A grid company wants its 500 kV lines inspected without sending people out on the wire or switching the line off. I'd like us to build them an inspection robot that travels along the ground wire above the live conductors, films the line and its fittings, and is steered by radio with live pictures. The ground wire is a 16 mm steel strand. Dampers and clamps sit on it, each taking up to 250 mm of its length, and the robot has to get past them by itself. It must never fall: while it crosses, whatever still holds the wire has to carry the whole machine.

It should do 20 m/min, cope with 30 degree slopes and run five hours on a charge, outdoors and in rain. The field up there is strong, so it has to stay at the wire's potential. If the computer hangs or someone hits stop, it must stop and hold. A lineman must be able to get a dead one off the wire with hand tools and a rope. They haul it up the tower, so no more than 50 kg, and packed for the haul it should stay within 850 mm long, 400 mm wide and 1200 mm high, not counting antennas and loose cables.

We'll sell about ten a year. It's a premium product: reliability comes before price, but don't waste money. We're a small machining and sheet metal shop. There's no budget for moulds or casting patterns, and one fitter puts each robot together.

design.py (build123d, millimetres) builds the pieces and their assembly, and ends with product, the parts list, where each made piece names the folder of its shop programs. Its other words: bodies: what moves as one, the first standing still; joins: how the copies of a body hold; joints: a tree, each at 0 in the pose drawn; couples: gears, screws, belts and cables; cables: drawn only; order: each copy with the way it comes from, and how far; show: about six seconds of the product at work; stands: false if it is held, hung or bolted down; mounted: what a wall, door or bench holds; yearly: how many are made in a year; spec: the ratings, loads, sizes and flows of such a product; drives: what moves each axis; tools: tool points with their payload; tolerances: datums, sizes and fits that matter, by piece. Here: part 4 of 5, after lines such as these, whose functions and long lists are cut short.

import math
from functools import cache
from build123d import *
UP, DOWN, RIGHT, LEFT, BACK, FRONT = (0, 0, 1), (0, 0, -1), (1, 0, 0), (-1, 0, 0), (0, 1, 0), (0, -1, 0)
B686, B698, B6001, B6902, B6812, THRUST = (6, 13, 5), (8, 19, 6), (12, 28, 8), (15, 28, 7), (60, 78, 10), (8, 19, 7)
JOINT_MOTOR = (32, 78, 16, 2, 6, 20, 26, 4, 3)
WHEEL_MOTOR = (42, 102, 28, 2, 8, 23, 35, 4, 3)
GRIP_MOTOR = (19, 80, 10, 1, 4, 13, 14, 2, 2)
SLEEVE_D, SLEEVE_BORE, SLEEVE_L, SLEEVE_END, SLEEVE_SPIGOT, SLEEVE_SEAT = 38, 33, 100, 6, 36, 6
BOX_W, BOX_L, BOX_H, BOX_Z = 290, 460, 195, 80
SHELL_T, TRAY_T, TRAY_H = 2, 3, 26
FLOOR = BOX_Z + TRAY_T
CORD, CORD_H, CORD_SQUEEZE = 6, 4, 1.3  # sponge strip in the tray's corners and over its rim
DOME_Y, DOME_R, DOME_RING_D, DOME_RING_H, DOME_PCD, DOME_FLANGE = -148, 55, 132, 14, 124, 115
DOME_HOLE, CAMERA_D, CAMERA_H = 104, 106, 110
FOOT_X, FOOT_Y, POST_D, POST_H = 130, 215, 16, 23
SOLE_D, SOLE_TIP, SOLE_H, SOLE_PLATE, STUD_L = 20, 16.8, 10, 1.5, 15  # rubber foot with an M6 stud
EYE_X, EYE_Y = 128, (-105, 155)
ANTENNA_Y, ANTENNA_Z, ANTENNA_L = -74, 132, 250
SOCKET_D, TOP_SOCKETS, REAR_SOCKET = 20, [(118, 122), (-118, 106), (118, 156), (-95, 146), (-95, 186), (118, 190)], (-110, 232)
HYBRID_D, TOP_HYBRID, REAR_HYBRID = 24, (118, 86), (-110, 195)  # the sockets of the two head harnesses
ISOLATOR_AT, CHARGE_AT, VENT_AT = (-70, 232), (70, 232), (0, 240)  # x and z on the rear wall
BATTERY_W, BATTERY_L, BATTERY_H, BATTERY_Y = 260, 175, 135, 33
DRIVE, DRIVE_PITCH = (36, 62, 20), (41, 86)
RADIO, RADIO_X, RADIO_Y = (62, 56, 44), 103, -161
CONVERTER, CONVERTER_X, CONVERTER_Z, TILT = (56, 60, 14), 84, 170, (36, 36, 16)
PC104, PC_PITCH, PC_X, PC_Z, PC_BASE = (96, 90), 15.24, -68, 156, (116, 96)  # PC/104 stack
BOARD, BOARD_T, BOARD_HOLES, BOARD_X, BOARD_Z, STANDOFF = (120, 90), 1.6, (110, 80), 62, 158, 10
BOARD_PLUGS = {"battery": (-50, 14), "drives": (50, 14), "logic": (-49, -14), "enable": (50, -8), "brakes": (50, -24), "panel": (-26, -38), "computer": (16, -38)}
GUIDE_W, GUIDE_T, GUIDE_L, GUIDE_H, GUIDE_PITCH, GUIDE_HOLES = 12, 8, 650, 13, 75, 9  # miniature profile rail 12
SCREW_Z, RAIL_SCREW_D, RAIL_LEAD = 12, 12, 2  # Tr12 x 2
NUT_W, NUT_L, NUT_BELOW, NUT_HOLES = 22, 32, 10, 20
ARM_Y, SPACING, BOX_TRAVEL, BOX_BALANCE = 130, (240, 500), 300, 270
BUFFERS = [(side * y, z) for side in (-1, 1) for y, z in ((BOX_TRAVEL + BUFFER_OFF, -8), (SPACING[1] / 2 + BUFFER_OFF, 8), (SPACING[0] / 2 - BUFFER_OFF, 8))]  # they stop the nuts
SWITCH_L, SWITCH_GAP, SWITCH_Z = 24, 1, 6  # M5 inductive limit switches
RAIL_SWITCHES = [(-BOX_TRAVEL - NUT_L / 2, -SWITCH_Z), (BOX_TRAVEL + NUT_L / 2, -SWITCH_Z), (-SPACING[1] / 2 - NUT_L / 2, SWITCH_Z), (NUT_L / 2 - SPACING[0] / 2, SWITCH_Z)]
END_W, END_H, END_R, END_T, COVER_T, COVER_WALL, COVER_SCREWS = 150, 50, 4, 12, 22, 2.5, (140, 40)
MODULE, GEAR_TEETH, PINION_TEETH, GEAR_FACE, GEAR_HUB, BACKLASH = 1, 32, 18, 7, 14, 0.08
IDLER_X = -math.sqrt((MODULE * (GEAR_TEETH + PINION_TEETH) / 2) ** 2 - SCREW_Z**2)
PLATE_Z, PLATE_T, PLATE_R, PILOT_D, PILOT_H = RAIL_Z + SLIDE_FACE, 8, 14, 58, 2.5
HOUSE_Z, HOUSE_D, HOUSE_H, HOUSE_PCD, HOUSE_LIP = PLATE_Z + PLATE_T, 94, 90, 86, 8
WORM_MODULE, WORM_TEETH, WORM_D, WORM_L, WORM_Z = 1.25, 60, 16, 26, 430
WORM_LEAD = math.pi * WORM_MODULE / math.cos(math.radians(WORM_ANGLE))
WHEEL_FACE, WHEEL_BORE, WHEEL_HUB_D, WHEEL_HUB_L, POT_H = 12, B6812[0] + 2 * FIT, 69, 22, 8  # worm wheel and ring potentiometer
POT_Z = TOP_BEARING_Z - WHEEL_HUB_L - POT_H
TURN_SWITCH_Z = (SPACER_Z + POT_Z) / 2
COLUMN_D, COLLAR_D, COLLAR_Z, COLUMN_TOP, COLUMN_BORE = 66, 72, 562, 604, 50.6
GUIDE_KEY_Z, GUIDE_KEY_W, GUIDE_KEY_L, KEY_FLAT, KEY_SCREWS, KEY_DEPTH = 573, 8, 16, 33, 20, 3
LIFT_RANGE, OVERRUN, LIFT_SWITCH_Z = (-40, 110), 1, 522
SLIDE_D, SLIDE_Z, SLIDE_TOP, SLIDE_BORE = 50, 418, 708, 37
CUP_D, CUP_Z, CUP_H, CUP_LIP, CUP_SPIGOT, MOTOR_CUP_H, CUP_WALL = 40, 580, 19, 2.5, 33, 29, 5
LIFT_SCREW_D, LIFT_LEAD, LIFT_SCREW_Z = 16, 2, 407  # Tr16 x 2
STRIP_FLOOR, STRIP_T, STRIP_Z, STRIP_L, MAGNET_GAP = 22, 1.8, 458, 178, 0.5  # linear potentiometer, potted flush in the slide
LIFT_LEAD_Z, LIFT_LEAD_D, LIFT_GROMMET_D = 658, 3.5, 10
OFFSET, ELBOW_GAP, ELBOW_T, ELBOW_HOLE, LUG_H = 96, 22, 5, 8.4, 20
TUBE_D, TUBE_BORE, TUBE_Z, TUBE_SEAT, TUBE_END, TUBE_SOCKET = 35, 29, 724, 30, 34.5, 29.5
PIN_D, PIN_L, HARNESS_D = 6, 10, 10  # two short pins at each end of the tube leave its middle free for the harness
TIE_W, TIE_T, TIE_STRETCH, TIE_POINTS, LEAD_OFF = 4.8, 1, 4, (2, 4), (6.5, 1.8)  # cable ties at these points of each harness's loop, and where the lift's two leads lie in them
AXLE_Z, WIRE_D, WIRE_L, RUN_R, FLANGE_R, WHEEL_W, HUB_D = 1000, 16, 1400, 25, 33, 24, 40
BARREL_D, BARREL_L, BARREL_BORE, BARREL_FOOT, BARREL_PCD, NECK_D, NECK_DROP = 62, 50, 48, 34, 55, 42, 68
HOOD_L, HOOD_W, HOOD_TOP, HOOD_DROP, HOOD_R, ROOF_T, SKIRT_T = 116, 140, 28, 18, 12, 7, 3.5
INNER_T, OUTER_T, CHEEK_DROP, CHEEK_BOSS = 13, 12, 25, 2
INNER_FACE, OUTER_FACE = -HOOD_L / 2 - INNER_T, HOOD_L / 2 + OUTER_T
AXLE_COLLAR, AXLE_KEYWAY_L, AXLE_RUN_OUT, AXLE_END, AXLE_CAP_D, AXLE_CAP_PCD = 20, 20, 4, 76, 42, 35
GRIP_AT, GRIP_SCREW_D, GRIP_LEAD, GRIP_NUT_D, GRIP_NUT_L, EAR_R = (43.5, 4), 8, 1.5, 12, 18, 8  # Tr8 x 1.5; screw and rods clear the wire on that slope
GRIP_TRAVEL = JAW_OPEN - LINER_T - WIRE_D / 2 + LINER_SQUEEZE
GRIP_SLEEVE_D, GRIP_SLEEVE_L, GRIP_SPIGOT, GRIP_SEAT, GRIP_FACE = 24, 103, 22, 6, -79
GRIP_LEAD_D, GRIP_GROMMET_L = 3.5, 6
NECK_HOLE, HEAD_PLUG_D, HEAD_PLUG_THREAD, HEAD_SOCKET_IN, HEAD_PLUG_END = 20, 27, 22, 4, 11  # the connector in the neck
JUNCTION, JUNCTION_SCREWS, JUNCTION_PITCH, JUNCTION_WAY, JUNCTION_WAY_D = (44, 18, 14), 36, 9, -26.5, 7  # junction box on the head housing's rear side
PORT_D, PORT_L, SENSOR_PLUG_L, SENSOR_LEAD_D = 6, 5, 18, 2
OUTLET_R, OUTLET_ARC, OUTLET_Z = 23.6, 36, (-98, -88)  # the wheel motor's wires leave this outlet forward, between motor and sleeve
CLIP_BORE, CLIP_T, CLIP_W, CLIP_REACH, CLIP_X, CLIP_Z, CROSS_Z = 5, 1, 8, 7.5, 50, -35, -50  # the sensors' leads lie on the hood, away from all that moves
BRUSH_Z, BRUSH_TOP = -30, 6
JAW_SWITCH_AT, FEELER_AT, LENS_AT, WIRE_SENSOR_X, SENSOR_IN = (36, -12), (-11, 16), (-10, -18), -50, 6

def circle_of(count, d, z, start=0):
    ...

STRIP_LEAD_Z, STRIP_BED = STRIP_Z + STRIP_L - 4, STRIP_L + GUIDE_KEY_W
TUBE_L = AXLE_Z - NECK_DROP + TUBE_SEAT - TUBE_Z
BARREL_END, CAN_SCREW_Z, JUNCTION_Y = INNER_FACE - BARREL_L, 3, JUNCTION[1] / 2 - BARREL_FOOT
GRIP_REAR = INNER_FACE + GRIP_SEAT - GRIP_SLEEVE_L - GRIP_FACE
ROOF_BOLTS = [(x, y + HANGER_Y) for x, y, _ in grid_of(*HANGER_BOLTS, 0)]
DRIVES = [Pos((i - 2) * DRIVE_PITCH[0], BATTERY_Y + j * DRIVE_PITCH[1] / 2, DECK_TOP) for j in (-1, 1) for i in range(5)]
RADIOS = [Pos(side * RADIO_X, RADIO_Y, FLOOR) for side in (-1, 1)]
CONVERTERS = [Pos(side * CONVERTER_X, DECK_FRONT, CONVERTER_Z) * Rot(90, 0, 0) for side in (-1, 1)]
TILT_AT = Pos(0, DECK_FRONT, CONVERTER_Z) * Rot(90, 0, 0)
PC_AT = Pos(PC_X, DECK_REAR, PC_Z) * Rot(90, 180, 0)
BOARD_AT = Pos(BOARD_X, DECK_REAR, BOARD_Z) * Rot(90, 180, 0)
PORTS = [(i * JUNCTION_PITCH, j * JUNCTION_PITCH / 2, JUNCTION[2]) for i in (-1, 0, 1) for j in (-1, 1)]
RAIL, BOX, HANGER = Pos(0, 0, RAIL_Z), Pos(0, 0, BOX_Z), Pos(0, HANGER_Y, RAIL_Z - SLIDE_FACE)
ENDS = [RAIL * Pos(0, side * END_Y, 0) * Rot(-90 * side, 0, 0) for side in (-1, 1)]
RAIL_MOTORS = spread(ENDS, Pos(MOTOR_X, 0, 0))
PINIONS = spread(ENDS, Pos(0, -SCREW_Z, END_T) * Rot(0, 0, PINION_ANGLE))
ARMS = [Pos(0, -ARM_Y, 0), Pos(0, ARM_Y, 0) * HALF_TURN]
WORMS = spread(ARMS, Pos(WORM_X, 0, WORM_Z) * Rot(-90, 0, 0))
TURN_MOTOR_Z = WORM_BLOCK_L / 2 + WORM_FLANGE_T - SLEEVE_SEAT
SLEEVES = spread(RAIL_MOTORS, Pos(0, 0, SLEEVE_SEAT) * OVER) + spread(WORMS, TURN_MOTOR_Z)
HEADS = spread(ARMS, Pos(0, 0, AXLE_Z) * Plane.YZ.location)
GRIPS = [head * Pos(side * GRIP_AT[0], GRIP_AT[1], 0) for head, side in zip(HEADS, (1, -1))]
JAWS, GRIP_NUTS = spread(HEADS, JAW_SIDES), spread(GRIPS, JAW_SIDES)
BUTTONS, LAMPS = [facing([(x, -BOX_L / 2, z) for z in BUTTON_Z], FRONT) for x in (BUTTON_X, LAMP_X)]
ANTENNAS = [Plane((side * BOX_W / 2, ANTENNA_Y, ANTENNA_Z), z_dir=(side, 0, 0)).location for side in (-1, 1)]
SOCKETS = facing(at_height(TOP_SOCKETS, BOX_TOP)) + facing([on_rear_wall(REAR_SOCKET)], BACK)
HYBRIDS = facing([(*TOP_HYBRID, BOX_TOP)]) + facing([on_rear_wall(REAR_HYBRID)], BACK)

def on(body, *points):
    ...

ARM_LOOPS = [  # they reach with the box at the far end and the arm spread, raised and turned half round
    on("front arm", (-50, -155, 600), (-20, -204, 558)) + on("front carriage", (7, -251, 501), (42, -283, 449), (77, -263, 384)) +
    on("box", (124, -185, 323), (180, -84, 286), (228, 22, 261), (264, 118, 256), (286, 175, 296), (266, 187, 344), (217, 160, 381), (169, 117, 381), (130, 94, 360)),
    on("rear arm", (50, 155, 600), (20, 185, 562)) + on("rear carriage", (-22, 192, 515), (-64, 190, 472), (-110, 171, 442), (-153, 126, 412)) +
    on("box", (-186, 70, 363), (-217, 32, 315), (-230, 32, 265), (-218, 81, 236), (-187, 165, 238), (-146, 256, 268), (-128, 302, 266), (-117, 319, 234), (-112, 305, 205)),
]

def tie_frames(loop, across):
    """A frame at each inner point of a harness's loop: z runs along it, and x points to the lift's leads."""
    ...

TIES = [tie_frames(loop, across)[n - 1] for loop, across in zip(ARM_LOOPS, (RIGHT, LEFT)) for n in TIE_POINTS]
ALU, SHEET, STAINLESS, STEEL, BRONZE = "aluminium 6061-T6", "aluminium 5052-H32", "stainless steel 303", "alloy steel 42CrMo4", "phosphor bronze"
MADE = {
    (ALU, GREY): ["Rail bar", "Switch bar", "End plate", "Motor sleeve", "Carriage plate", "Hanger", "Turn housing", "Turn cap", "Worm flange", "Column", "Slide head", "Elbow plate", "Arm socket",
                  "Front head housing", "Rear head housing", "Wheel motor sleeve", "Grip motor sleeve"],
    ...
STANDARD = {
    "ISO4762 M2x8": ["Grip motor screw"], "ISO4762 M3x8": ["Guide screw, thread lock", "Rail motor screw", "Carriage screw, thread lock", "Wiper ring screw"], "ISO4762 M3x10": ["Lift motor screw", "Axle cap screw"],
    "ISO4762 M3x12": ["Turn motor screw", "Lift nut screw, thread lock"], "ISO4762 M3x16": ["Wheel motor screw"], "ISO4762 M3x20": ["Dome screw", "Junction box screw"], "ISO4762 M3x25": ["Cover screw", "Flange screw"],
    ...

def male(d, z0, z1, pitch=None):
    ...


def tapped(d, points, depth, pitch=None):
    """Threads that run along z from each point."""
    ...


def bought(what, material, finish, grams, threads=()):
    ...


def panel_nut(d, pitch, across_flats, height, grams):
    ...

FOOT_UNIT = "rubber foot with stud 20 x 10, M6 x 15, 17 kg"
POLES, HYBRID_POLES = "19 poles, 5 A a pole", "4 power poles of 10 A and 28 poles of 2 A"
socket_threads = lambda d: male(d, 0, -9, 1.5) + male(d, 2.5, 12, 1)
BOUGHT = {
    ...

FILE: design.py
    "Wire sensor": bought("photoelectric switch M4 with its amplifier built in, 24 V, narrow beam, 80 mm range", "stainless steel", "stainless steel", 4, male(4, 0, 0.5 - ROOF_T)),
    "Cable tie": bought("cable tie 4.8 mm, weatherproof", "PA6", "black plastic", 0.5),
    "Lead clip": bought("nylon P-clip 5 mm", "PA6", "black plastic", 0.3),
    "Corner sealant": bought("polyurethane seam sealant, poured", "polyurethane resin", "#eceeec plastic", 4),
    "Junction box": bought("junction box with six keyed sockets M6 and a gasket, IP67", "aluminium", "#34444f paint", 22, [{**port, "male": True} for port in tapped(PORT_D, PORTS, PORT_L, 0.5)]),
    "Lead plug": bought("miniature circular plug M6, keyed, up to 10 poles, 2 A a pole, IP67", "brass", "#34444f paint", 2, tapped(PORT_D, [(0, 0, 1)], PORT_L - 1, 0.5)),
    "Head socket": bought(f"circular crimp socket M22, keyed, {HYBRID_POLES}", "PA6", "black plastic", 7, male(HEAD_PLUG_THREAD, 2, 7, 1)),
    "Head plug": bought(f"circular crimp plug M22, keyed, {HYBRID_POLES}", "PA6", "black plastic", 7, tapped(HEAD_PLUG_THREAD, [(0, 0, 3)], 4, 1)),
    "Battery": bought("lithium iron phosphate battery 25.6 V 36 Ah, with protection, thermistor and 30 A fuse", "cells in an ABS case", "black plastic", 9000),
    "Servo drive": bought("brushless servo drive 24 V, 5 A, 10 A peak, CANopen, with terminals for logic supply, enable, switches and potentiometer", "aluminium", "aluminium", 90),
    "5 V converter": bought("isolated DC converter 24 V to 5 V, 30 W", "aluminium", "black paint", 110),
    "12 V converter": bought("isolated DC converter 24 V to 12 V, 50 W", "aluminium", "black paint", 110),
    "Inclinometer": bought("inclinometer, two axes, CANopen, 24 V", "aluminium", "aluminium", 45),
    "Radio modem": bought("radio modem, 12 V 6 W, 50 Ohm antenna socket", "aluminium", "aluminium", 260),
    "Video transmitter": bought("video transmitter with switcher, 12 V 10 W, 50 Ohm antenna socket", "aluminium", "aluminium", 260),
    "Computer": bought("PC/104 computer stack, 5 V 15 W, with watchdog timer, CAN card and input and output card", "FR4", "green", 520),
    "Board standoff": bought("hexagon standoff M3 x 10, male and female", "brass", "nickel", 2, male(3, 0, -TRAY_T) + tapped(3, [(0, 0, STANDOFF)], -6)),
    "Dome camera": bought("pan, tilt and zoom dome camera, 12 V 12 W", "aluminium and plastics", "black plastic", 1450, tapped(3, circle_of(4, DOME_PCD, 0, 45), 7)),
    "Dome window": bought("smoked polycarbonate dome 110 mm", "PC", "#1d2428 plastic", 65),
    "Foot stud": bought(FOOT_UNIT, "zinc steel", "zinc steel", 5.79, male(6, 0, STUD_L)), "Rubber foot": bought(FOOT_UNIT, "rubber", "black rubber", 2.72),
    **{f"{name} gasket": bought(f"conductive sponge strip {CORD} x {high}, self-adhesive, cut to length", "foam", "grey foam", grams) for name, high, grams in (("Corner", CORD, 2), ("Side", CORD_H, 3), ("End", CORD_H, 2))},
    "Rope eye": bought("eye bolt M5 x 10, stainless steel", "stainless steel", "stainless steel", 14, male(5, 0, -10)),
    "Stop button": bought("latching stop button 22 mm, red, 1 NC, 24 V 2 A, IP65", "PA6", "#e0283c plastic", 30, male(22, 0, -14, 1)),
    "Start button": bought("push button 22 mm, green, 1 NO, 24 V 2 A, IP65", "PA6", "#12a08a plastic", 30, male(22, 0, -14, 1)),
    "Main switch": bought("rotary battery switch 22 mm, 32 V 50 A, IP65", "PA6", "black plastic", 45, male(22, 0, -12, 1)),
    "Red lamp": bought("LED pilot lamp 8 mm, red, 24 V", "brass", "#b8686a plastic", 4, male(8, 0, -14, 0.75)),
    "Green lamp": bought("LED pilot lamp 8 mm, green, 24 V", "brass", "#7fb0a0 plastic", 4, male(8, 0, -14, 0.75)),
    "Antenna": bought("whip antenna 250 mm on a 50 Ohm bulkhead connector", "TPE over steel wire", "#2c3844 plastic", 40, male(12, 0, -8, 1)),
    "Vent": bought("membrane vent plug M12 x 1", "PA6", "grey plastic", 3, male(12, 0, -8, 1)),
    "Harness socket": bought(f"shielded circular socket M20, keyed, {POLES}, IP67", "brass", "nickel", 30, socket_threads(SOCKET_D)),
    "Hybrid socket": bought(f"shielded circular socket M24, keyed, {HYBRID_POLES}, IP67", "brass", "nickel", 42, socket_threads(HYBRID_D)),
    "Hybrid plug": bought(f"shielded circular plug M24, keyed, {HYBRID_POLES}, IP67", "brass", "#34444f paint", 60, tapped(HYBRID_D, [(0, 0, 4)], 8, 1)),
    "Hybrid socket nut": panel_nut(HYBRID_D, 1.5, HYBRID_D + 4, 3, 6), "Feeler nut": panel_nut(8, 1, 10, 2, 0.6),
    "Charging socket": bought("circular charging socket M20, keyed, 4 poles, 15 A, IP67", "brass", "nickel", 30, socket_threads(SOCKET_D)),
    "Harness plug": bought(f"shielded circular plug M20, keyed, {POLES}, IP67", "brass", "#34444f paint", 40, tapped(SOCKET_D, [(0, 0, 4)], 8, 1)),
    "Socket cap": bought("screw cap for a circular socket M20", "brass", "nickel", 15, tapped(SOCKET_D, [(0, 0, 4)], 8, 1)),
    "Switch nut": panel_nut(22, 1, 25, 3, 4.5), "Lamp nut": panel_nut(8, 0.75, 10, 2, 0.6), "Bulkhead nut": panel_nut(12, 1, 14, 2, 1), "Socket nut": panel_nut(20, 1.5, 24, 3, 5),
}
PIECES = {
    **{name: {"folder": name.lower().replace(" ", "_"), "material": material, "finish": finish} for (material, finish), names in MADE.items() for name in names},
    **{f"{colour} arm tube": {"folder": "arm_tube", "material": ALU, "finish": paint} for colour, paint in (("Orange", "#ff7a3c paint"), ("Blue", "#2a4f9c paint"))},
    **{name: {"bought": size, **({"finish": "stainless steel"} if size.startswith("ISO") else {})} for size, names in STANDARD.items() for name in names},
    **BOUGHT,
}


# ---------------------------------------------------------------- bodies, joints and order

SIDES, RAIL_AXES, TUBE_NAMES = ("front", "rear"), ("box", "spacing"), ("Orange arm tube-1", "Blue arm tube-1")
IN_EACH = {  # copies in each arm, end case or bar, where there are more than one
    2: ["Nut screw, thread lock", "Turn bearing outer ring", "Turn bearing inner ring", "Worm bearing outer ring", "Worm bearing inner ring", "Coupling set screw, thread lock", "Slide bush", "Guide key screw", "Cup set screw",
        "Slide head screw, thread lock", "Elbow plate", "Elbow dowel", "Socket pin", "Neck pin", "Head set screw", "Wheel cover screw", "Jaw rod", "Jaw", "Jaw liner", "Grip nut", "Grip coupling set screw, thread lock",
        "Grip motor screw", "Obstacle feeler", "Feeler nut", "Feeler paddle", "Feeler ball nut", "Junction box screw", "Guide rail", "Cable tie"],
    3: ["Lead clip", "Lead clip screw"],
    4: ["Bar screw, thread lock", "Rail motor screw", "Cover screw", "Housing screw, thread lock", "Flange screw", "Turn motor screw", "Nut post screw, thread lock", "Lift nut screw, thread lock", "Wiper ring screw", "Lift motor screw", "Elbow washer", "Elbow bolt, thread lock",
        "Head housing screw, thread lock", "Hood screw, thread lock", "Hood dowel", "Wheel motor screw", "Axle cap screw", "Rod screw, thread lock", "Guide carriage"],
    6: ["Turn cap screw, thread lock", "Column foot screw, thread lock", "Rod bush", "Lead plug"], 16: ["Carriage screw, thread lock"], 2 * GUIDE_HOLES: ["Guide screw, thread lock"],
}


def of(k, *names):
    """The copies of these pieces in the k-th arm, end case or bar."""
    count = lambda name: next((n for n, listed in IN_EACH.items() if name in listed), 1)
    return [f"{name}-{k * count(name) + n + 1}" for name in names for n in range(count(name))]


def numbered(name, last, first=1):
    return [f"{name}-{n}" for n in range(first, last + 1)]


def one(k, name, n=0):
    return of(k, name)[n]


def point(frame, at=(0, 0, 0)):
    return [round(v, 3) for v in (frame * Pos(at)).position]


def along(frame, way=UP):
    return [round(b - a, 3) for a, b in zip(point(frame), point(frame, way))]


def rings(k, name, n=0):
    return [one(k, f"{name} bearing {race} ring", n) for race in ("outer", "inner")]


def cheek(k, which):
    return f"{SIDES[k].capitalize()} {which} cheek-1"


def head_housing(k):
    return f"{SIDES[k].capitalize()} head housing-1"


def arm_bodies(k):
    side = SIDES[k]
    jaws = {f"{side} {which} jaw": [one(k, name, n) for name in ("Jaw", "Jaw liner", "Grip nut")] + of(k, "Rod bush")[3 * n:3 * n + 3] for n, which in enumerate(("inner", "outer"))}
    return {
        f"{side} carriage": of(k, "Guide carriage", "Spacing nut", "Carriage plate", "Carriage screw, thread lock", "Nut screw, thread lock", "Turn housing", "Housing screw, thread lock", "Turn bearing outer ring", "Turn potentiometer",
                               "Potentiometer set screw", "Turn limit switch", "Turn cap", "Column O-ring", "Turn cap screw, thread lock", "Worm bearing outer ring", "Worm plug, thread lock", "Worm flange", "Flange screw", "Turn motor",
                               "Turn motor screw", "Cable tie") + of(k + 2, "Motor sleeve", "Sleeve set screw", "Cable gland"),
        f"{side} worm": of(k, "Worm", "Worm bearing inner ring", "Turn motor shaft", "Coupling", "Coupling set screw, thread lock"),
        f"{side} column": of(k, "Column", "Turn bearing inner ring", "Bearing spacer", "Turn potentiometer rotor", "Worm wheel", "Worm wheel key", "Column foot", "Column foot screw, thread lock", "Nut post", "Nut post screw, thread lock",
                             "Lift nut", "Lift nut screw, thread lock", "Slide bush", "Wiper", "Wiper ring", "Collar tab", "Wiper ring screw", "Guide key", "Guide key screw", "Potentiometer magnet, thread lock", "Lift limit switch"),
        f"{side} lift screw": of(k, "Lift screw", "Lift bearing inner ring", "Thrust bearing shaft washer", "Thrust nut, thread lock", "Lift motor shaft") + of(k + 2, "Coupling", "Coupling set screw, thread lock"),
        f"{side} arm": [TUBE_NAMES[k], head_housing(k), cheek(k, "inner"), cheek(k, "outer")] + of(
            k, "Inner slide", "Lift potentiometer", "Potting", "Motor lead grommet", "Bearing cup", "Lift bearing outer ring", "Thrust bearing", "Motor cup", "Lift motor", "Lift motor screw", "Cup set screw", "Slide head", "Slide head screw, thread lock", "Elbow plate",
            "Elbow dowel", "Elbow washer", "Elbow bolt, thread lock", "Arm socket", "Socket pin", "Neck pin", "Head socket", "Head plug", "Head housing screw, thread lock", "Wheel motor sleeve", "Sleeve O-ring", "Head set screw", "Hood", "Hood screw, thread lock",
            "Hood dowel", "Wheel cover", "Wheel cover screw", "Wheel motor", "Wheel motor screw", "Motor side bearing outer ring", "Axle bearing outer ring", "Axle cap", "Axle cap screw", "Jaw rod", "Rod screw, thread lock",
            "Grip bearing outer ring", "Grip motor", "Grip motor screw", "Grip motor sleeve", "Grip sleeve set screw", "Grip lead grommet", "Grip limit switch", "Obstacle feeler", "Feeler nut", "Feeler paddle", "Feeler ball nut",
            "Arm camera", "Wire sensor", "Earthing brush", "Lead clip", "Lead clip screw", "Junction box", "Junction box screw", "Lead plug"),
        f"{side} wheel": of(k, "Axle", "Wheel motor shaft", "Axle key", "Motor side bearing inner ring", "Axle bearing inner ring", "Wheel key", "Wheel hub", "Tyre", "Axle spacer", "Axle nut, thread lock"),
        f"{side} grip screw": of(k, "Grip screw", "Grip bearing inner ring", "Grip coupling", "Grip coupling set screw, thread lock", "Grip motor shaft"),
        **jaws,
    }


def end_bodies(k):
    axis = RAIL_AXES[k]
    return {f"{axis} screw": [f"{axis.capitalize()} screw-1"] + of(k, "Pinion", "Pinion set screw, thread lock", "Screw bearing inner ring", "Journal nut, thread lock") + of(k + 2, "Screw bearing inner ring", "Journal nut, thread lock"),
            f"{axis} idler": of(k, "Idler gear"), f"{axis} rotor": of(k, "Rail motor shaft", "Motor gear", "Gear set screw, thread lock")}


RAIL_BODY = ["Rail bar-1", "Switch bar-1"] + numbered("Buffer", len(BUFFERS)) + numbered("Rail limit switch", 4) + numbered("Screw bearing outer ring", 4) + [copy for k in (0, 1) for copy in of(
    k, "Guide rail", "Guide screw, thread lock", "End plate", "Bar screw, thread lock", "Idler pin", "Rail motor", "Rail motor screw", "Gear cover", "Cover screw", "Cover plug", "Motor sleeve", "Sleeve set screw", "Cable gland")]
BOX_COUNTS = {"Hanger bolt, thread lock": 4, "Seam screw, thread lock": 18, "Battery pad": 2, "Deck screw": 6, "Servo drive": 10, "Module screw, thread lock": 34, "Board standoff": 4, "Board screw": 4, "Dome screw": 4, "Foot post": 4, "Foot post screw": 4,
              "Foot stud": 4, "Rubber foot": 4, "Rope eye": 4, "Eye nut, thread lock": 4, "Switch nut": 3, "Lamp nut": 2, "Antenna": 2, "Bulkhead nut": 3, "Harness socket": 7, "Socket nut": 8, "Harness plug": 7,
              "Seam nut": 18, "Deck nut": 6, "Hanger O-ring": 4, "Corner gasket": 4, "Side gasket": 2, "End gasket": 2, "Corner sealant": 4, "Battery chock": 2, "Hybrid socket": 2, "Hybrid socket nut": 2, "Hybrid plug": 2}
every = lambda name: numbered(name, BOX_COUNTS[name])
GASKETS = every("Corner gasket") + every("Side gasket") + every("End gasket")
CARRIAGES, CARRIAGE_SCREWS = numbered("Guide carriage", 10), numbered("Carriage screw, thread lock", 40)  # in rows across the rail: two for each arm, and the last for the box
BOX_BODY = CARRIAGES[8:] + CARRIAGE_SCREWS[32:] + of(2, "Nut screw, thread lock") + [copy for name in BOX_COUNTS for copy in every(name)] + of(
    0, "Box nut", "Hanger", "Box shell", "Backing plate", "Box tray", "Battery", "Deck", "5 V converter", "12 V converter", "Inclinometer", "Radio modem", "Video transmitter", "Computer", "Power board", "Dome camera",
    "Dome window", "Dome ring", "Stop button", "Start button", "Main switch", "Red lamp", "Green lamp", "Vent", "Charging socket", "Socket cap")


def joint(name, kind, on, moves, frame, way=UP, travel=None, **more):
    return {"name": name, "type": kind, "on": on, "moves": moves, "at": point(frame), "axis": along(frame, way), **({"range": list(travel)} if travel else {}), **more}


ARM_TRAVEL = [gap / 2 - ARM_Y for gap in SPACING]


def arm_joints(k):
    side, arm = SIDES[k], f"{SIDES[k]} arm"
    return [
        joint(("spacing", "rear spacing")[k], "slide", "rail", f"{side} carriage", ARMS[k] * Pos(0, 0, PLATE_Z), FRONT, ARM_TRAVEL),
        joint(f"{side} turn", "hinge", f"{side} carriage", f"{side} column", ARMS[k] * Pos(0, 0, WORM_Z), UP, (-180, 180)),
        joint(f"{side} worm", "hinge", f"{side} carriage", f"{side} worm", WORMS[k]),
        joint(f"{side} lift", "slide", f"{side} column", arm, ARMS[k] * Pos(0, 0, GUIDE_KEY_Z), UP, LIFT_RANGE),
        joint(f"{side} lift screw", "hinge", arm, f"{side} lift screw", ARMS[k] * Pos(0, 0, CUP_Z)),
        joint(f"{side} wheel", "hinge", arm, f"{side} wheel", HEADS[k], (UP, DOWN)[k]),
        joint(f"{side} grip", "slide", arm, f"{side} inner jaw", JAWS[2 * k], DOWN, (0, GRIP_TRAVEL)),
        joint(f"{side} outer jaw", "slide", arm, f"{side} outer jaw", JAWS[2 * k + 1], DOWN, (0, GRIP_TRAVEL)),
        joint(f"{side} grip screw", "hinge", arm, f"{side} grip screw", GRIPS[k]),
    ]


def end_joints(k):
    axis = RAIL_AXES[k]
    return [joint(f"{axis} {name}", "hinge", "rail", f"{axis} {name}", frame) for name, frame in (("screw", PINIONS[k]), ("idler", ENDS[k] * Pos(IDLER_X, 0, END_T)), ("rotor", RAIL_MOTORS[k]))]


def couple(follows, drive, ratio, between, **more):
    return {"follows": follows, "drive": drive, "ratio": ratio, "between": between, **more}


def arm_couples(k):
    side = SIDES[k]
    return [
        couple(f"{side} worm", f"{side} turn", WORM_TEETH, of(k, "Worm", "Worm wheel")),
        couple(f"{side} lift screw", f"{side} lift", 360 / LIFT_LEAD, of(k, "Lift screw", "Lift nut"), unit=True),
        couple(f"{side} grip screw", f"{side} grip", -360 / GRIP_LEAD, [one(k, "Grip screw"), one(k, "Grip nut", 0)], unit=True),
        couple(f"{side} outer jaw", f"{side} grip screw", -GRIP_LEAD / 360, [one(k, "Grip nut", 1), one(k, "Grip screw")], unit=True),
    ]


def end_couples(k):
    axis = RAIL_AXES[k]
    return [
        couple(f"{axis} screw", ("box shift", "spacing")[k], 360 / RAIL_LEAD, [f"{axis.capitalize()} screw-1", f"{axis.capitalize()} nut-1"], unit=True),
        couple(f"{axis} idler", f"{axis} screw", -PINION_TEETH / GEAR_TEETH, of(k, "Idler gear", "Pinion")),
        couple(f"{axis} rotor", f"{axis} idler", -1, of(k, "Motor gear", "Idler gear")),
    ]


def drive(axis, motor, k, rated, peak, speed, **more):
    return {"joint": axis, "by": of(k, f"{motor} motor", f"{motor} motor shaft"), "rated": rated, "peak": peak, "speed": speed, **more}


def arm_joins(k):
    """Bearing rings that are listed as pressed have a light drive fit."""
    pressed = [(one(k, "Slide bush", n), one(k, "Column")) for n in (0, 1)] + [(pin, TUBE_NAMES[k]) for pin in of(k, "Socket pin")]
    pressed += [*[(pin, head_housing(k)) for pin in of(k, "Neck pin")], *zip(of(k, "Elbow dowel"), of(k, "Slide head", "Arm socket")), *[(pin, one(k, "Hood")) for pin in of(k, "Hood dowel")]]
    pressed += [(bush, one(k, "Jaw", n // 3)) for n, bush in enumerate(of(k, "Rod bush"))] + [(ring, one(k, "Worm")) for ring in of(k, "Worm bearing inner ring")]
    pressed += [of(k, "Motor side bearing inner ring", "Axle"), of(k, "Grip bearing inner ring", "Grip screw"), of(k, "Lift bearing outer ring", "Bearing cup"), of(k, "Idler pin", "End plate")]
    glued = [*zip(of(k, "Jaw liner", "Grip nut"), of(k, "Jaw", "Jaw")), of(k, "Tyre", "Wheel hub"), [one(k, "Head socket"), head_housing(k)], [one(k, "Battery pad"), "Deck-1"], [one(k, "Battery chock"), "Box tray-1"]]
    glued += [of(k, name, "Inner slide") for name in ("Lift potentiometer", "Potting", "Motor lead grommet")] + [of(k, "Grip lead grommet", "Grip motor sleeve"), of(k, "Turn potentiometer rotor", "Bearing spacer")]
    return [[*pair, "press"] for pair in pressed] + [[*pair, "glue"] for pair in glued]


def fitter(frame):
    """Steps of the order, with their ways given in this frame."""
    return lambda copies, way, travel=40, **more: {"put": copies if isinstance(copies, list) else [copies], "from": along(frame, way), "travel": travel, **more}


put = fitter(Pos())


def group(name, first, *steps):
    return {"group": name, "steps": [{"put": first if isinstance(first, list) else [first]}, *steps]}


def bar_steps(k, bar):
    guides, screws = of(k, "Guide rail"), of(k, "Guide screw, thread lock")
    return [group(f"{bar} bar", f"{bar.capitalize()} bar-1", put(guides[0], UP), put(screws[:GUIDE_HOLES], UP), put(guides[1], DOWN), put(screws[GUIDE_HOLES:], DOWN), put(CARRIAGES[k::2], BACK, 520))]


def end_steps(k):
    end, pinion = fitter(ENDS[k]), fitter(PINIONS[k])
    return [
        group(f"{SIDES[k]} end", of(k, "End plate"), end(of(k, "Idler pin"), UP), end(of(k, "Rail motor", "Rail motor shaft"), DOWN), end(of(k, "Rail motor screw"), UP),
              end(of(k, "Motor sleeve"), DOWN, 100), end(of(k, "Sleeve set screw"), BACK, 10), end(of(k, "Cable gland"), DOWN, 20)),
        end(f"@{SIDES[k]} end", UP, 160), end(of(k, "Bar screw, thread lock"), UP), end(rings(k, "Screw"), UP), end(rings(3 - k, "Screw"), UP), end(of(3 - k, "Journal nut, thread lock"), UP),
        end(of(k, "Pinion"), UP), pinion(of(k, "Pinion set screw, thread lock"), BACK, 30), end(of(k, "Journal nut, thread lock"), UP), end(of(k, "Idler gear"), UP), end(of(k, "Motor gear"), UP), end(of(k, "Gear set screw, thread lock"), BACK, 30),
        end(of(k, "Gear cover"), UP), end(of(k, "Cover screw"), UP), end(of(k, "Cover plug"), UP),
    ]


def column_steps(k):
    side, arm, worm = SIDES[k], fitter(ARMS[k]), fitter(WORMS[k])
    return [
        group(f"{side} lift motor", of(k, "Motor cup"), arm(of(k, "Lift motor", "Lift motor shaft"), UP), arm(of(k, "Lift motor screw"), DOWN), arm(of(k + 2, "Coupling"), DOWN), arm(one(k + 2, "Coupling set screw, thread lock", 1), BACK, 25)),
        group(f"{side} lift drive", of(k, "Lift nut", "Lift screw")),
        group(f"{side} thrust cup", of(k, "Bearing cup"), arm(rings(k, "Lift"), DOWN), arm(of(k, "Thrust bearing", "Thrust bearing shaft washer"), UP)),
        group(f"{side} post", of(k, "Nut post"), arm(f"@{side} lift drive", UP, 140), arm(of(k, "Lift nut screw, thread lock"), UP), arm(f"@{side} thrust cup", UP), arm(of(k, "Thrust nut, thread lock"), UP),
              arm(f"@{side} lift motor", UP), arm(one(k + 2, "Coupling set screw, thread lock", 0), BACK, 25)),
        group(f"{side} slide", of(k, "Inner slide"), arm(of(k, "Lift potentiometer"), LEFT, 10), {"put": of(k, "Potting"), "in_place": "poured"},
              arm(f"@{side} post", UP, 360), arm(of(k, "Motor lead grommet"), LEFT, 10), arm(one(k, "Cup set screw", 0), FRONT, 10), arm(one(k, "Cup set screw", 1), BACK, 10)),
        group(f"{side} spacer", of(k, "Bearing spacer"), arm(of(k, "Turn potentiometer", "Turn potentiometer rotor"), UP, 20)),
        group(f"{side} cap", of(k, "Turn cap"), arm(of(k, "Column O-ring"), UP, 10)),
        group(f"{side} column", of(k, "Column"), arm(one(k, "Slide bush", 0), UP, 90), arm(one(k, "Slide bush", 1), UP),
              arm(f"@{side} cap", DOWN, 110), arm(rings(k, "Turn", 1), DOWN, 100), arm(of(k, "Worm wheel key"), RIGHT, 20), arm(of(k, "Worm wheel"), DOWN, 90),
              arm(f"@{side} spacer", DOWN, 60), arm(rings(k, "Turn", 0), DOWN), arm(of(k, "Column foot"), DOWN),
              arm(of(k, "Column foot screw, thread lock"), DOWN), arm(f"@{side} slide", UP, 260), arm(of(k, "Nut post screw, thread lock"), DOWN), arm(of(k, "Guide key"), RIGHT, 20), arm(of(k, "Guide key screw"), RIGHT, 20),
              arm(of(k, "Potentiometer magnet, thread lock"), LEFT, 20), arm(of(k, "Wiper"), UP, 120), arm(of(k, "Wiper ring"), UP, 120), arm(of(k, "Collar tab"), RIGHT, 20), arm(of(k, "Wiper ring screw"), UP, 120)),
        group(f"{side} turn drive", of(k, "Worm flange"), worm(of(k, "Turn motor", "Turn motor shaft"), UP), worm(of(k, "Turn motor screw"), DOWN), worm(of(k, "Coupling"), DOWN), worm(one(k, "Coupling set screw, thread lock", 1), BACK, 25),
              worm(of(k + 2, "Motor sleeve"), UP, 100), worm(of(k + 2, "Sleeve set screw"), BACK, 10), worm(of(k + 2, "Cable gland"), UP, 20)),
        group(f"{side} turn joint", of(k, "Turn housing"), arm(f"@{side} column", UP, 110), arm(of(k, "Turn cap screw, thread lock"), UP, 280), arm(of(k, "Potentiometer set screw"), BACK, 20),
              worm(of(k, "Worm"), UP, 90, lead=round(WORM_LEAD, 4), at=point(WORMS[k])), worm(rings(k, "Worm", 0), DOWN, 30), worm(of(k, "Worm plug, thread lock"), DOWN, 20), worm(rings(k, "Worm", 1), UP),
              worm(f"@{side} turn drive", UP), worm(of(k, "Flange screw"), UP, 150), worm(one(k, "Coupling set screw, thread lock", 0), BACK, 80), arm(of(k, "Turn limit switch", "Lift limit switch"), BACK, 150)),
        arm(f"@{side} turn joint", UP, 60), arm(of(k, "Housing screw, thread lock"), DOWN, 100),
    ]


def head_steps(k):
    side, arm, head = SIDES[k], fitter(ARMS[k]), fitter(HEADS[k])
    half = lambda name, n: of(k, name)[2 * n:2 * n + 2]
    bushes, rear = of(k, "Rod bush"), (RIGHT, LEFT)[k]
    jaws = [group(f"{side} jaw {n + 1}", one(k, "Jaw", n), head(bushes[3 * n + 1:3 * n + 3] + [one(k, "Grip nut", n)], behind), head([bushes[3 * n], one(k, "Jaw liner", n)], before, 30))
            for n, (behind, before) in enumerate(((DOWN, UP), (UP, DOWN)))]
    feelers = [head(one(k, name, n), way, 20) for n, (outside, inside) in enumerate(((LEFT, RIGHT), (RIGHT, LEFT)))
               for name, way in (("Obstacle feeler", outside), ("Feeler nut", inside), ("Feeler paddle", outside), ("Feeler ball nut", outside))]
    return [
        *jaws,
        # Off the rods each jaw spins onto its own end of the screw, so both are set alike from its middle; the wheel goes in and out between them
        group(f"{side} jaws", of(k, "Grip screw"), head(f"@{side} jaw 1", DOWN, 60), head(f"@{side} jaw 2", UP, 60), head(rings(k, "Grip"), UP)),
        group(f"{side} grip drive", of(k, "Grip motor sleeve"), head(of(k, "Grip motor", "Grip motor shaft"), DOWN, 100), head(of(k, "Grip motor screw"), UP), head(of(k, "Grip coupling"), UP),
              head(one(k, "Grip coupling set screw, thread lock", 0), FRONT, 20), head(of(k, "Grip lead grommet"), DOWN, 20)),
        group(f"{side} hub", of(k, "Wheel hub"), head(of(k, "Tyre"), UP)),
        # The 6902 is pressed by its inner ring onto the bare axle, which stands on the anvil; it then slides into the cheek with the wheel
        group(f"{side} wheel", of(k, "Axle"), head(rings(k, "Motor side"), DOWN), head(of(k, "Wheel key"), RIGHT, 20), head(f"@{side} hub", UP, 100), head(of(k, "Axle spacer"), UP, 80)),
        group(f"{side} hood", of(k, "Hood"), *feelers, head(of(k, "Arm camera"), LEFT), head(of(k, "Wire sensor", "Wheel cover", "Lead clip"), BACK), head(of(k, "Wheel cover screw", "Lead clip screw"), BACK)),
        group(f"{side} motor sleeve", of(k, "Wheel motor sleeve"), head(of(k, "Sleeve O-ring"), UP, 10)),
        group(f"{side} wheel motor", of(k, "Wheel motor", "Wheel motor shaft"), head(of(k, "Axle key"), RIGHT, 30)),
        group(f"{side} head", cheek(k, "inner"), head(f"@{side} wheel motor", DOWN), head(of(k, "Wheel motor screw"), UP), head(of(k, "Jaw rod"), UP, 20), head(half("Rod screw, thread lock", 0), DOWN, 130),
              head(of(k, "Grip limit switch"), DOWN, 130), head(head_housing(k), DOWN, 120), head(of(k, "Head housing screw, thread lock"), UP), head(f"@{side} motor sleeve", DOWN, 80),
              head(one(k, "Head set screw", 0), LEFT), head(one(k, "Head set screw", 1), RIGHT), head(f"@{side} grip drive", DOWN, 130), head(of(k, "Grip sleeve set screw"), BACK, 20),
              head(f"@{side} jaws", UP, 150), head(one(k, "Grip coupling set screw, thread lock", 1), FRONT),
              {"put": [f"@{side} wheel"], "path": [along(HEADS[k], (0, 0, AXLE_KEYWAY_L + 1)), along(HEADS[k], (0, 80, 0))]},
              head(f"@{side} hood", BACK, 80), head(half("Hood dowel", 0), DOWN, 130), head(half("Hood screw, thread lock", 0), DOWN, 130), head(cheek(k, "outer"), UP), head(half("Hood dowel", 1), UP), head(half("Hood screw, thread lock", 1), UP),
              head(half("Rod screw, thread lock", 1), UP), head(rings(k, "Axle"), UP), head(of(k, "Axle nut, thread lock"), UP), head(of(k, "Axle cap"), UP), head(of(k, "Axle cap screw"), UP), head(of(k, "Earthing brush"), BACK),
              head(of(k, "Junction box"), rear, 60), head(of(k, "Junction box screw"), rear, 60), head(of(k, "Lead plug"), rear),
              # The harness is drawn through socket and tube with its crimped contacts bare; they then latch into the head plug
              arm(of(k, "Head socket"), DOWN, 60), arm(of(k, "Head plug"), DOWN, 60), arm(TUBE_NAMES[k], DOWN), arm(one(k, "Neck pin", 0), FRONT, 20), arm(one(k, "Neck pin", 1), BACK, 20), arm(of(k, "Arm socket"), DOWN),
              arm(one(k, "Socket pin", 0), LEFT, 20), arm(one(k, "Socket pin", 1), RIGHT, 20)),
        group(f"{side} upper arm", of(k, "Slide head"), arm(one(k, "Elbow dowel", 0), FRONT), arm(one(k, "Elbow plate", 1), BACK), arm(half("Elbow washer", 1)[1], BACK), arm(half("Elbow bolt, thread lock", 1)[1], BACK),
              arm(f"@{side} head", FRONT, 90), arm(one(k, "Elbow dowel", 1), FRONT), arm(one(k, "Elbow plate", 0), FRONT), arm(half("Elbow washer", 0), FRONT), arm(half("Elbow bolt, thread lock", 0), FRONT),
              arm(half("Elbow washer", 1)[0], BACK), arm(half("Elbow bolt, thread lock", 1)[0], BACK)),
        arm(f"@{side} upper arm", UP, 110), arm(one(k, "Slide head screw, thread lock", 0), FRONT, 20), arm(one(k, "Slide head screw, thread lock", 1), BACK, 20),
    ]


MODULE_SCREWS, SEAM_SCREWS, SEAM_NUTS = every("Module screw, thread lock"), every("Seam screw, thread lock"), every("Seam nut")
PLATE_SCREWS = [[screw for n, screw in enumerate(CARRIAGE_SCREWS[:32]) if n // 4 % 2 == bar] for bar in (0, 1)]
ORDER = [
    *bar_steps(0, "rail"), *bar_steps(1, "switch"),
    {"put": ["@rail bar"]}, put(numbered("Buffer", len(BUFFERS)), RIGHT, 20), put(numbered("Carriage plate", 2), UP), put(PLATE_SCREWS[0], UP), put("@switch bar", DOWN), put(PLATE_SCREWS[1], UP),
    put(["Spacing screw-1"] + numbered("Spacing nut", 2), DOWN, 70), put(numbered("Nut screw, thread lock", 4), UP),
    group("hanger", ["Box screw-1", "Box nut-1"], put("Hanger-1", DOWN), put(of(2, "Nut screw, thread lock"), DOWN)), put("@hanger", DOWN, 60), put(CARRIAGE_SCREWS[32:], DOWN), put(numbered("Rail limit switch", 4), RIGHT),
    *end_steps(0), *end_steps(1), *column_steps(0), *column_steps(1), *head_steps(0), *head_steps(1),
    group("shell", "Box shell-1", {"put": every("Corner sealant"), "in_place": "poured"}, put(GASKETS[:4], DOWN), put(GASKETS[4:6], DOWN), put(GASKETS[6:], DOWN),
          put("Hybrid socket-1", UP), put("Hybrid socket nut-1", DOWN), put("Hybrid socket-2", BACK), put("Hybrid socket nut-2", FRONT),
          put(numbered("Harness socket", 6), UP), put(numbered("Socket nut", 6), DOWN), put(of(0, "Stop button", "Start button", "Red lamp", "Green lamp"), FRONT, 50),
          put(numbered("Switch nut", 2) + every("Lamp nut"), BACK), put(of(0, "Main switch", "Charging socket", "Vent") + ["Harness socket-7"], BACK), put(["Switch nut-3", "Socket nut-7", "Socket nut-8", "Bulkhead nut-3"], FRONT), put("Socket cap-1", BACK),
          put("Antenna-1", LEFT), put("Bulkhead nut-1", RIGHT), put("Antenna-2", RIGHT), put("Bulkhead nut-2", LEFT)),
    put(every("Hanger O-ring"), DOWN, 10), put("@shell", DOWN), put("Backing plate-1", DOWN, 220), put(every("Hanger bolt, thread lock"), DOWN, 220),
    group("deck", "Deck-1", put(every("Deck nut"), UP, 10), put(every("Battery pad"), DOWN, 150), put(every("Servo drive"), UP), put(MODULE_SCREWS[:20], UP), put(of(0, "5 V converter", "12 V converter", "Inclinometer"), FRONT), put(MODULE_SCREWS[24:30], FRONT),
          put(["Computer-1"] + every("Board standoff"), BACK), put(MODULE_SCREWS[30:], BACK, 80), put("Power board-1", BACK), put(every("Board screw"), BACK)),
    group("tray", "Box tray-1", put(SEAM_NUTS[:4], BACK, 10), put(SEAM_NUTS[4:8], FRONT, 10), put(SEAM_NUTS[8:13], RIGHT, 10), put(SEAM_NUTS[13:], LEFT, 10),
          put(every("Foot post"), DOWN), put(every("Foot post screw"), UP), put(every("Foot stud") + every("Rubber foot") + every("Rope eye"), DOWN), put(every("Eye nut, thread lock"), UP),
          put(of(0, "Radio modem", "Video transmitter"), UP), put(MODULE_SCREWS[20:24], UP, 60), put("Dome camera-1", UP, 110), put("Dome window-1", DOWN, 90), put("Dome ring-1", DOWN, 90), put(every("Dome screw"), DOWN),
          put(every("Battery chock"), UP), put("Battery-1", UP), put("@deck", UP, 160), put(every("Deck screw"), DOWN)),
    put("@tray", DOWN, 200), put(SEAM_SCREWS[:4], FRONT), put(SEAM_SCREWS[4:8], BACK), put(SEAM_SCREWS[8:13], LEFT), put(SEAM_SCREWS[13:], RIGHT),
    put(numbered("Harness plug", 6) + ["Hybrid plug-1"], UP, 20), put(["Harness plug-7", "Hybrid plug-2"], BACK),
    {"put": numbered("Cable tie", len(TIES)), "in_place": "tied"},
    put("Ground wire-1", BACK, WIRE_L),  # on the line the robot is lowered onto the wire with its jaws open
]


# ---------------------------------------------------------------- cables

BLUE, BLACK, PALE, BEND = "#2f5478 rubber", "black rubber", "#c9cdcc rubber", 3.5  # the radius of a bend, in diameters
WORLD = Pos()


def laid(body, frame, d, *corners):
    """A cable's points along straight runs with rounded corners."""
    corners = [Vector(c) for c in corners]
    ways = [(b - a).normalized() for a, b in zip(corners, corners[1:])]
    points = [(corners[0], ways[0])]
    for corner, before, after in zip(corners[1:], ways, ways[1:]):
        half = math.radians(before.get_angle(after)) / 2
        reach, middle = BEND * d * math.tan(half), corner + (after - before).normalized() * BEND * d * (1 / math.cos(half) - 1)
        points += [(corner - before * reach, before), (middle, (before + after).normalized()), (corner + after * reach, after)]
    points.append((corners[-1], ways[-1]))
    return [[body, point(frame, at), along(frame, way)] for k, (at, way) in enumerate(points) if k == 0 or (at - points[k - 1][0]).length > 0.5]

def hung(start, loop, end, aside=(0, 0, 0)):
    """A free loop between two laid lengths; loop lists (body, x, y, z)."""
    places = [Vector(start[-1][1]), *[Vector(p[1:]) + Vector(aside) for p in loop], Vector(end[0][1])]
    ways = [((b - a).normalized() + (c - b).normalized()).normalized() for a, b, c in zip(places, places[1:], places[2:])]
    return start + [[p[0], point(WORLD, at), along(WORLD, way)] for p, at, way in zip(loop, places[1:], ways)] + end


def into_plug(socket, x=0, y=0):
    return laid("box", socket, 1, (x, y, 46), (x, y, 38))


def cable(d, finish, through):
    return {"d": d, "finish": finish, "through": through}


LIFT_PARTS, LIFT_ENDS = (12, 11), [on("box", (130, 120, 353)), on("box", (-126, 294, 262), (-113, 298, 240))]  # where the lift's leads part from the harness
TURN_LOOPS = [
    on("front carriage", (-68, 74, 414), (-104, 74, 381)) + on("box", (-148, 57, 363), (-188, 21, 375), (-173, -28, 387), (-140, -53, 360), (-143, -46, 326), (-167, -22, 307), (-167, 14, 286), (-144, 56, 286),
                                                             (-138, 124, 286), (-132, 152, 310), (-126, 144, 335), (-121, 122, 343)),
    on("rear carriage", (66, -74, 405), (78, -66, 350)) + on("box", (80, -90, 305), (78, -186, 287), (104, -212, 286), (130, -186, 286), (104, -40, 286), (80, 40, 290), (80, 98, 312), (90, 122, 338), (108, 144, 343)),
]
RAIL_LOOPS = [
    on("rail", (-62, -190, 312)) + on("box", (-70, -140, 284), (-72, -40, 279), (-80, 10, 279), (-104, 24, 279), (-126, 4, 279), (-130, -80, 279), (-136, -142, 279), (-112, -166, 282), (-90, -142, 284), (-110, -60, 285),
                                      (-108, 30, 288), (-84, 84, 305), (-86, 104, 334), (-91, 130, 343)),
    on("rail", (-56, 190, 316)) + on("box", (-58, 130, 292), (-60, 20, 290), (-58, -68, 290), (-83, -92, 292), (-108, -66, 294), (-84, 20, 296), (-68, 100, 320), (-74, 150, 348), (-91, 178, 346)),
]
LIFT_SWITCH_LOOP = [(4, 84, 508), (12, 108, 470), (14, 116, 420), (14, 98, 385), (14, 74, 395), (10, 62, 440), (0, 70, 464), (-12, 88, 448), (-20, 120, 415)]  # long enough for half a turn each way
SWITCH_LOOP = on("box", (60, -100, 284), (84, -140, 280), (104, -100, 296), (70, 30, 280), (66, 144, 296), (86, 184, 340), (110, 190, 340))


def head_leads(k):
    """The sensors' leads lie in clips on the hood and plug into the junction box, as do the gripper's; its wires and the wheel motor's end in the head socket."""
    arm, side, d = f"{SIDES[k]} arm", (1, -1)[k], SENSOR_LEAD_D
    skirt, roof, socket, tail = HOOD_W / 2 + 4, HOOD_TOP + CLIP_T + CLIP_BORE / 2, TUBE_SEAT - NECK_DROP + HEAD_SOCKET_IN, BARREL_D / 2 + JUNCTION[2] + SENSOR_PLUG_L
    grip, switch, rear, stud = side * GRIP_AT[0], side * JAW_SWITCH_AT[0], GRIP_FACE + GRIP_REAR - 10, JUNCTION_SCREWS / 2 - OFFSET
    lead = lambda d, *corners, finish=BLACK: cable(d, finish, laid(arm, HEADS[k], d, *corners))

    def port(column, row, out):
        return [(side * x, JUNCTION_Y + row * JUNCTION_PITCH / 2, column * JUNCTION_PITCH - OFFSET) for x in (out, tail)]

    def over_roof(start, end, u, v, column, row):
        """From a sensor through the clip at that end of the hood, u and v off its middle."""
        x, y, z, out = end * CLIP_X + u, roof + v, CROSS_Z + side * u, skirt + 2 + 2 * u
        inward = [(x + end * 8, y, start[2]), (x, y, CLIP_Z + CLIP_W)] if start[2] > 0 else [(x, y, start[2])]  # round the wire sensor
        return lead(d, start, *([(start[0], y, start[2]), *inward] if start[1] < HOOD_TOP else []), (x, y, z), (side * out, y, z), *port(column, row, out), finish=PALE)

    def motor_wire(d, angle):
        r = (WHEEL_MOTOR[0] + BARREL_BORE) / 4
        x, y = r * math.sin(math.radians(angle)), -r * math.cos(math.radians(angle))
        return lead(d, (x, y, INNER_FACE - CHEEK_BOSS + OUTLET_Z[1]), (x, y, -OFFSET), (x, socket, -OFFSET))

    return [
        *[motor_wire(1.8, angle) for angle in (-5, 0, 5)], *[motor_wire(2.4, angle) for angle in (-11, 11)],  # three phases; brake, and encoder
        *[lead(d, (side * BARREL_D / 2, JUNCTION_WAY, z - OFFSET), (side * 7, JUNCTION_WAY, z - OFFSET), (side * 5, socket, z - OFFSET)) for z in (-d, 0, d)],
        lead(GRIP_LEAD_D, (grip, GRIP_AT[1], GRIP_FACE - GRIP_MOTOR[1]), (grip, GRIP_AT[1], rear), (side * (skirt + 4), GRIP_AT[1], rear),
             (side * (skirt + 4), GRIP_AT[1], -OFFSET - JUNCTION_PITCH - 8), *port(-1, -1, skirt + 4), finish=BLUE),
        lead(d, (switch, JAW_SWITCH_AT[1], -HOOD_L / 2 - SWITCH_L), (switch, JAW_SWITCH_AT[1], -OFFSET), (side * (tail + 8), JAW_SWITCH_AT[1], -OFFSET), *port(0, -1, tail + 8)),
        over_roof((-skirt, FEELER_AT[0] + 5.25, FEELER_AT[1]), -1, -1.1, -0.6, 1, 1),
        over_roof((skirt, FEELER_AT[0] + 5.25, FEELER_AT[1]), 1, -1.1, 0.9, 0, 1),
        over_roof((-skirt, LENS_AT[0] + 7, LENS_AT[1]), -1, 0, 1.3, -1, 1),
        over_roof((WIRE_SENSOR_X + 1.1, roof - 0.6, -3), -1, 1.1, -0.6, 1, -1),
        lead(2.4, (side * 5.5, roof, BRUSH_Z), (side * 14, roof, BRUSH_Z), (side * 34, roof, CROSS_Z + 5), (side * (skirt + 7), roof, CROSS_Z + 5), (side * (skirt + 7), JUNCTION_Y, stud),
             (side * (BARREL_D / 2 + JUNCTION[2] + 3), JUNCTION_Y, stud), finish=PALE),  # the brush's bonding lead ends under a screw of the junction box
    ]


def arm_cables(k):
    side, lift_socket, turn_socket = SIDES[k], SOCKETS[(0, 6)[k]], SOCKETS[(1, 2)[k]]
    arm, housing, column = f"{side} arm", f"{side} carriage", f"{side} column"
    harness = laid(arm, ARMS[k], HARNESS_D, (-OFFSET, 0, TUBE_Z + TUBE_L - HEAD_PLUG_END), (-OFFSET, 0, 860), (-OFFSET - 1.5, 0, 790), (-OFFSET - 1.5, 0, 686), (-62, 0, 652), (-58, -8, 630))
    lift = [laid(arm, ARMS[k], LIFT_LEAD_D, (-JOINT_MOTOR[0] / 2, y, LIFT_LEAD_Z), (-50, y, LIFT_LEAD_Z), (-50, y - 5, 632)) for y in (-LIFT_LEAD_D / 2 - 0.2, LIFT_LEAD_D / 2 + 0.2)]
    tied = lambda n: [(p[0], *point(frame, (LEAD_OFF[0], -n * LEAD_OFF[1], 0))) for p, frame in zip(ARM_LOOPS[k][1:], tie_frames(ARM_LOOPS[k], (RIGHT, LEFT)[k]))]
    gap = -(CUP_D + JOINT_MOTOR[0]) / 4
    strip = laid(arm, ARMS[k], 1, (-STRIP_FLOOR, 0, STRIP_LEAD_Z), (gap, 0, STRIP_LEAD_Z), (gap, 0, LIFT_LEAD_Z - 8), (-JOINT_MOTOR[0] / 2, 0, LIFT_LEAD_Z - 3))
    gland, pot = TURN_MOTOR_Z + SLEEVE_L + 19, POT_Z + POT_H / 2
    motor = laid(housing, WORMS[k], 5, (0, 0, TURN_MOTOR_Z + JOINT_MOTOR[1]), (0, 0, gland + 2))
    beside = lambda z, *start: laid(housing, ARMS[k], 2, *start, (0, 70, start[0][2]), (-20, 110, z), (-20, 160, z), (-30, gland + 4, z))
    sensors = [beside(408, (B6812[1] / 2, 0, pot), (HOUSE_D / 2 + 8, 0, pot), (HOUSE_D / 2 + 2, 26, pot)), beside(404, (0, COLUMN_D / 2 + SWITCH_GAP + SWITCH_L, TURN_SWITCH_Z)),
               hung(laid(column, ARMS[k], 2, (0, SLIDE_D / 2 + SWITCH_GAP + SWITCH_L, LIFT_SWITCH_Z), (0, 56, LIFT_SWITCH_Z)),
                    on(housing, *[point(ARMS[k], p) for p in LIFT_SWITCH_LOOP]), laid(housing, ARMS[k], 2, (-20, 150, 412), (-20, 160, 412), (-30, gland + 4, 412)))]
    return [
        *head_leads(k), cable(1, BLACK, strip),
        cable(HARNESS_D, BLUE, hung(harness, ARM_LOOPS[k], into_plug(HYBRIDS[k]))),
        *[cable(LIFT_LEAD_D, BLUE, hung(start, tied(n)[:LIFT_PARTS[k]] + LIFT_ENDS[k], into_plug(lift_socket, 2 * n))) for start, n in zip(lift, (-1, 1))],
        cable(5, BLUE, hung(motor, TURN_LOOPS[k], into_plug(turn_socket))),
        *[cable(2, BLUE, hung(start, TURN_LOOPS[k], into_plug(turn_socket, x, y), (x, y, -2))) for start, (x, y) in zip(sensors, ((3.6, 0), (-1.8, 3.1), (-1.8, -3.1)))],
    ]


def rail_cables():
    motors = [cable(5, BLUE, hung(laid("rail", SLEEVES[k], 5, (0, 0, JOINT_MOTOR[1]), (0, 0, SLEEVE_L + 21)), RAIL_LOOPS[k], into_plug(SOCKETS[3 + k]))) for k in (0, 1)]
    tail = NUT_W / 2 + SWITCH_GAP + SWITCH_L
    switches = [cable(2, BLUE, hung(laid("rail", RAIL, 2, (tail, y, z), (tail + 10 + 2 * n, y, z), (tail + 10 + 2 * n, 40, z), (tail + 18 + 2 * n, 40, -24), (tail + 18 + 2 * n, 0, -30)) if y < 0 else
                                    laid("rail", RAIL, 2, (tail, y, z), (tail + 10 + 2 * n, y, z), (tail + 10 + 2 * n, 60, z), (tail + 18 + 2 * n, 0, -30)), SWITCH_LOOP, into_plug(SOCKETS[5], 2 * n - 3), (2 * n - 3, 0, n)))
                for n, (y, z) in enumerate(RAIL_SWITCHES)]
    return motors + switches


def box_cables():
    """Those from the shell to the tray have 250 mm more, so that the tray can be lowered; they are drawn short."""
    inside = lambda d, *corners: cable(d, BLACK, laid("box", WORLD, d, *corners))
    pair = lambda d, aside, *corners: [inside(d, *[tuple(Vector(corner) + Vector(aside) * n) for corner in corners]) for n in (0, 1)]  # plus and minus
    board = lambda name, out=0: point(BOARD_AT, (*BOARD_PLUGS[name], STANDOFF + BOARD_T + out))
    terminal = lambda at, size, x=0, out=0: point(at, (x, 6 - size[1] / 2, size[2] + out))
    top = lambda n, x=0, out=0: terminal(DRIVES[n], DRIVE, x, out)
    radio = lambda n, x, out=0: terminal(RADIOS[n], RADIO, x, out)
    converter = lambda n, x, out=0: terminal(CONVERTERS[n], CONVERTER, x, out)
    computer = lambda x, card, out=0: point(PC_AT, (x, PC104[1] / 2 - 2 + out, 13.6 + card * PC_PITCH))
    battery, switch, wall = (BATTERY_W / 2 + 3, BATTERY_Y + 53, FLOOR + BATTERY_H - 35), (ISOLATOR_AT[0], BOX_L / 2 - 30, ISOLATOR_AT[1]), BATTERY_W / 2 + 5
    up = lambda p, z: (p[0], p[1], z)
    back = lambda p, y: (p[0], y, p[2])
    minus = up(board("battery"), board("battery")[2] - 7)
    cables = [
        inside(5, battery, back(battery, 160), (90, 160, 240), (switch[0] + 4, 160, switch[2]), (switch[0] + 4, *switch[1:])),
        inside(5, (switch[0] - 4, *switch[1:]), (switch[0] - 4, 172, switch[2]), (40, 190, 215), board("battery", 54), board("battery")),
        inside(5, up(battery, battery[2] - 7), (battery[0], 195, battery[2] - 7), back(minus, 195), minus),
        *pair(3, (0, 0, 3.2), up(battery, battery[2] + 5), (battery[0], 180, battery[2] + 5), (CHARGE_AT[0], 190, CHARGE_AT[1]), (CHARGE_AT[0], BOX_L / 2 - 14, CHARGE_AT[1])),
        *pair(3, (3.2, 0, 0), board("drives"), board("drives", 40), up(board("drives", 40), 258), top(7, -7, 14), top(7, -7)),
        *pair(3, (3.2, 0, 0), board("drives"), board("drives", 46), up(board("drives", 46), 264), top(2, -7, 18), top(2, -7)),
        inside(2.4, board("enable"), board("enable", 54), up(board("enable", 54), 256), top(5, -12, 10), top(5, -12)),
        inside(2.4, (ROOF_BOLTS[0][0] - 5, ROOF_BOLTS[0][1], 266), (-FOOT_X, ROOF_BOLTS[0][1], 266), (-FOOT_X, EYE_Y[0] - 10, 266), (-EYE_X, EYE_Y[0], BOX_Z + 10)),  # bonds the tray to the shell
        inside(2, board("computer"), board("computer", 34), up(board("computer", 34), 222), up(computer(-24, 1), 222), computer(-24, 1)),
        inside(2, computer(0, 2), up(computer(0, 2), 256), top(5, -8, 10), top(5, -8)),
        inside(2, top(0, -8), top(0, -8, 10), (top(0, -8)[0], -88, 254), back(terminal(TILT_AT, TILT), -88), terminal(TILT_AT, TILT)),
    ]
    for n in (0, 1, 2, 3, 5, 6, 7, 8):  # power and bus along each row
        link = (top(n, 10), top(n, 10, 10), top(n + 1, -11, 10), top(n + 1, -11))
        cables += pair(2.4, (0, 2.6, 0), *link) + [inside(2.4, *[back(corner, corner[1] - 2.6) for corner in link])]
    cables.append(inside(2.4, top(9, 10), top(9, 10, 10), top(4, 10, 10), top(4, 10)))  # the bus crosses from the rear row to the front row

    def to_socket(socket, aside=0):
        """From over the drives to a socket's terminals."""
        x, y, z = point(socket, (0, 0, -14))
        if z > 250:
            return [(x - math.copysign(30, x), y + aside, 260), (x - math.copysign(8, x), y + aside, 263)]
        return [(x + aside, y - 46, 258), (x + aside, y - 16, z), (x + aside, y, z)]

    def to_head(k, start, x, aside):
        """From start along the deck's edge to the socket of that head."""
        sx, sy, sz = point(HYBRIDS[k], (0, 0, -14))
        edge = (sx + x, start[1] + (25 if start[1] < 0 else -10) * (k == 0), start[2])
        return [start, edge, *([(sx + x, sy + aside, start[2]), (sx + x, sy + aside, sz)] if k == 0 else [(sx + x, sy - 11, start[2]), (sx + x, sy - 11, sz + aside), (sx + x, sy, sz + aside)])]

    for n, socket in enumerate((SOCKETS[1], SOCKETS[3], HYBRIDS[0], HYBRIDS[0], SOCKETS[0], SOCKETS[4], HYBRIDS[1], HYBRIDS[1], SOCKETS[6], SOCKETS[2])):
        cables += [inside(d, top(n, x), top(n, x, 14.5), *to_socket(socket, x - 2 * (n % 2))) for d, x in ((4, -1), (3, 3))]  # the phases; encoder, switches and potentiometer
    cables += [inside(2.4, top(n, 6), top(n, 6, 11), back(top(n, 6, 11), 140 + 2 * n), *to_socket(SOCKETS[5], n - 3)) for n in (1, 5)]  # the rail's switches
    for k in (0, 1):  # each head's brake, its feelers and wire sensor
        brake, sensors, supply, video = board("brakes", 40 + 4 * k), computer(-24 + 8 * k, 3), converter(1, 10 + 4 * k, 20), radio(1, -18 - 4 * k)
        cables += [
            inside(2.4, board("brakes"), brake, *to_head(k, up(brake, 247), -3, 6)),
            inside(2, sensors, *to_head(k, up(sensors, 250 - 30 * k), 3, 6)),
            inside(2, converter(1, 10 + 4 * k), supply, *to_head(k, up(supply, 238), -3, -6)),
            inside(2, video, *to_head(k, up(video, 241), 3, -6)),
        ]
    for n, side in enumerate((-1, 1)):
        cables += [
            inside(2.4, board("logic"), board("logic", 60 + 4 * n), (side * wall, 196 + 4 * n, 122), (side * wall, -92, 122), back(converter(n, side * 14), -92), converter(n, side * 14)),
            inside(2.4, converter(1, -6 - 4 * n), converter(1, -6 - 4 * n, 14), (radio(n, 0)[0], -90, 205 - 50 * n), up(radio(n, -side * 12), 205 - 50 * n), radio(n, -side * 12)),
            inside(2.4, radio(n, side * 10), radio(n, side * 10, 22), (side * 118, -110, 160), (side * 118, ANTENNA_Y - 8, ANTENNA_Z), point(ANTENNAS[n], (0, 0, -12))),
        ]
    cables += [
        inside(2.4, converter(0, 0), converter(0, 0, 14), (-wall, -86, 150), (-wall, 130, 150), (-wall, 138, 222), up(computer(24, 0), 222), computer(24, 0)),
        inside(2, radio(0, 0), radio(0, 0, 30), (-wall, -150, 160), (-wall, 140, 160), (-wall, 153, 226), up(computer(24, 1), 226), computer(24, 1)),
        inside(2.4, converter(1, 4), converter(1, 4, 14), (88, -86, 215), (10, DOME_Y, 215), (10, DOME_Y, FLOOR + CAMERA_H)),
        inside(2.4, (20, DOME_Y, FLOOR + CAMERA_H), (20, DOME_Y, 210), up(radio(1, 0), 210), radio(1, 0)),
    ]
    for n, (place, depth) in enumerate(zip(BUTTONS + LAMPS, (34, 34, 14, 14))):
        start, z = point(place, (0, 0, -depth)), 180 + 3 * n
        cables.append(inside(2, start, back(start, -172), (-wall, -120, z), (-wall, 208, z), back(board("panel"), 208), board("panel")))
    return cables


ROLL = 360 / (2 * math.pi * RUN_R)  # degrees of a wheel for a millimetre of wire


def toleranced(datums, *seats, faces=()):
    """Datum points, bearing seats (point on the skin, fit) and the faces that set an end play, of one piece."""
    return {"general": "ISO 2768-mK", "datums": datums, "features": [{"at": list(at), "size": fit, "ra": 0.8} for at, fit in seats] + [{"at": list(at), "place": 0.04} for at in faces]}
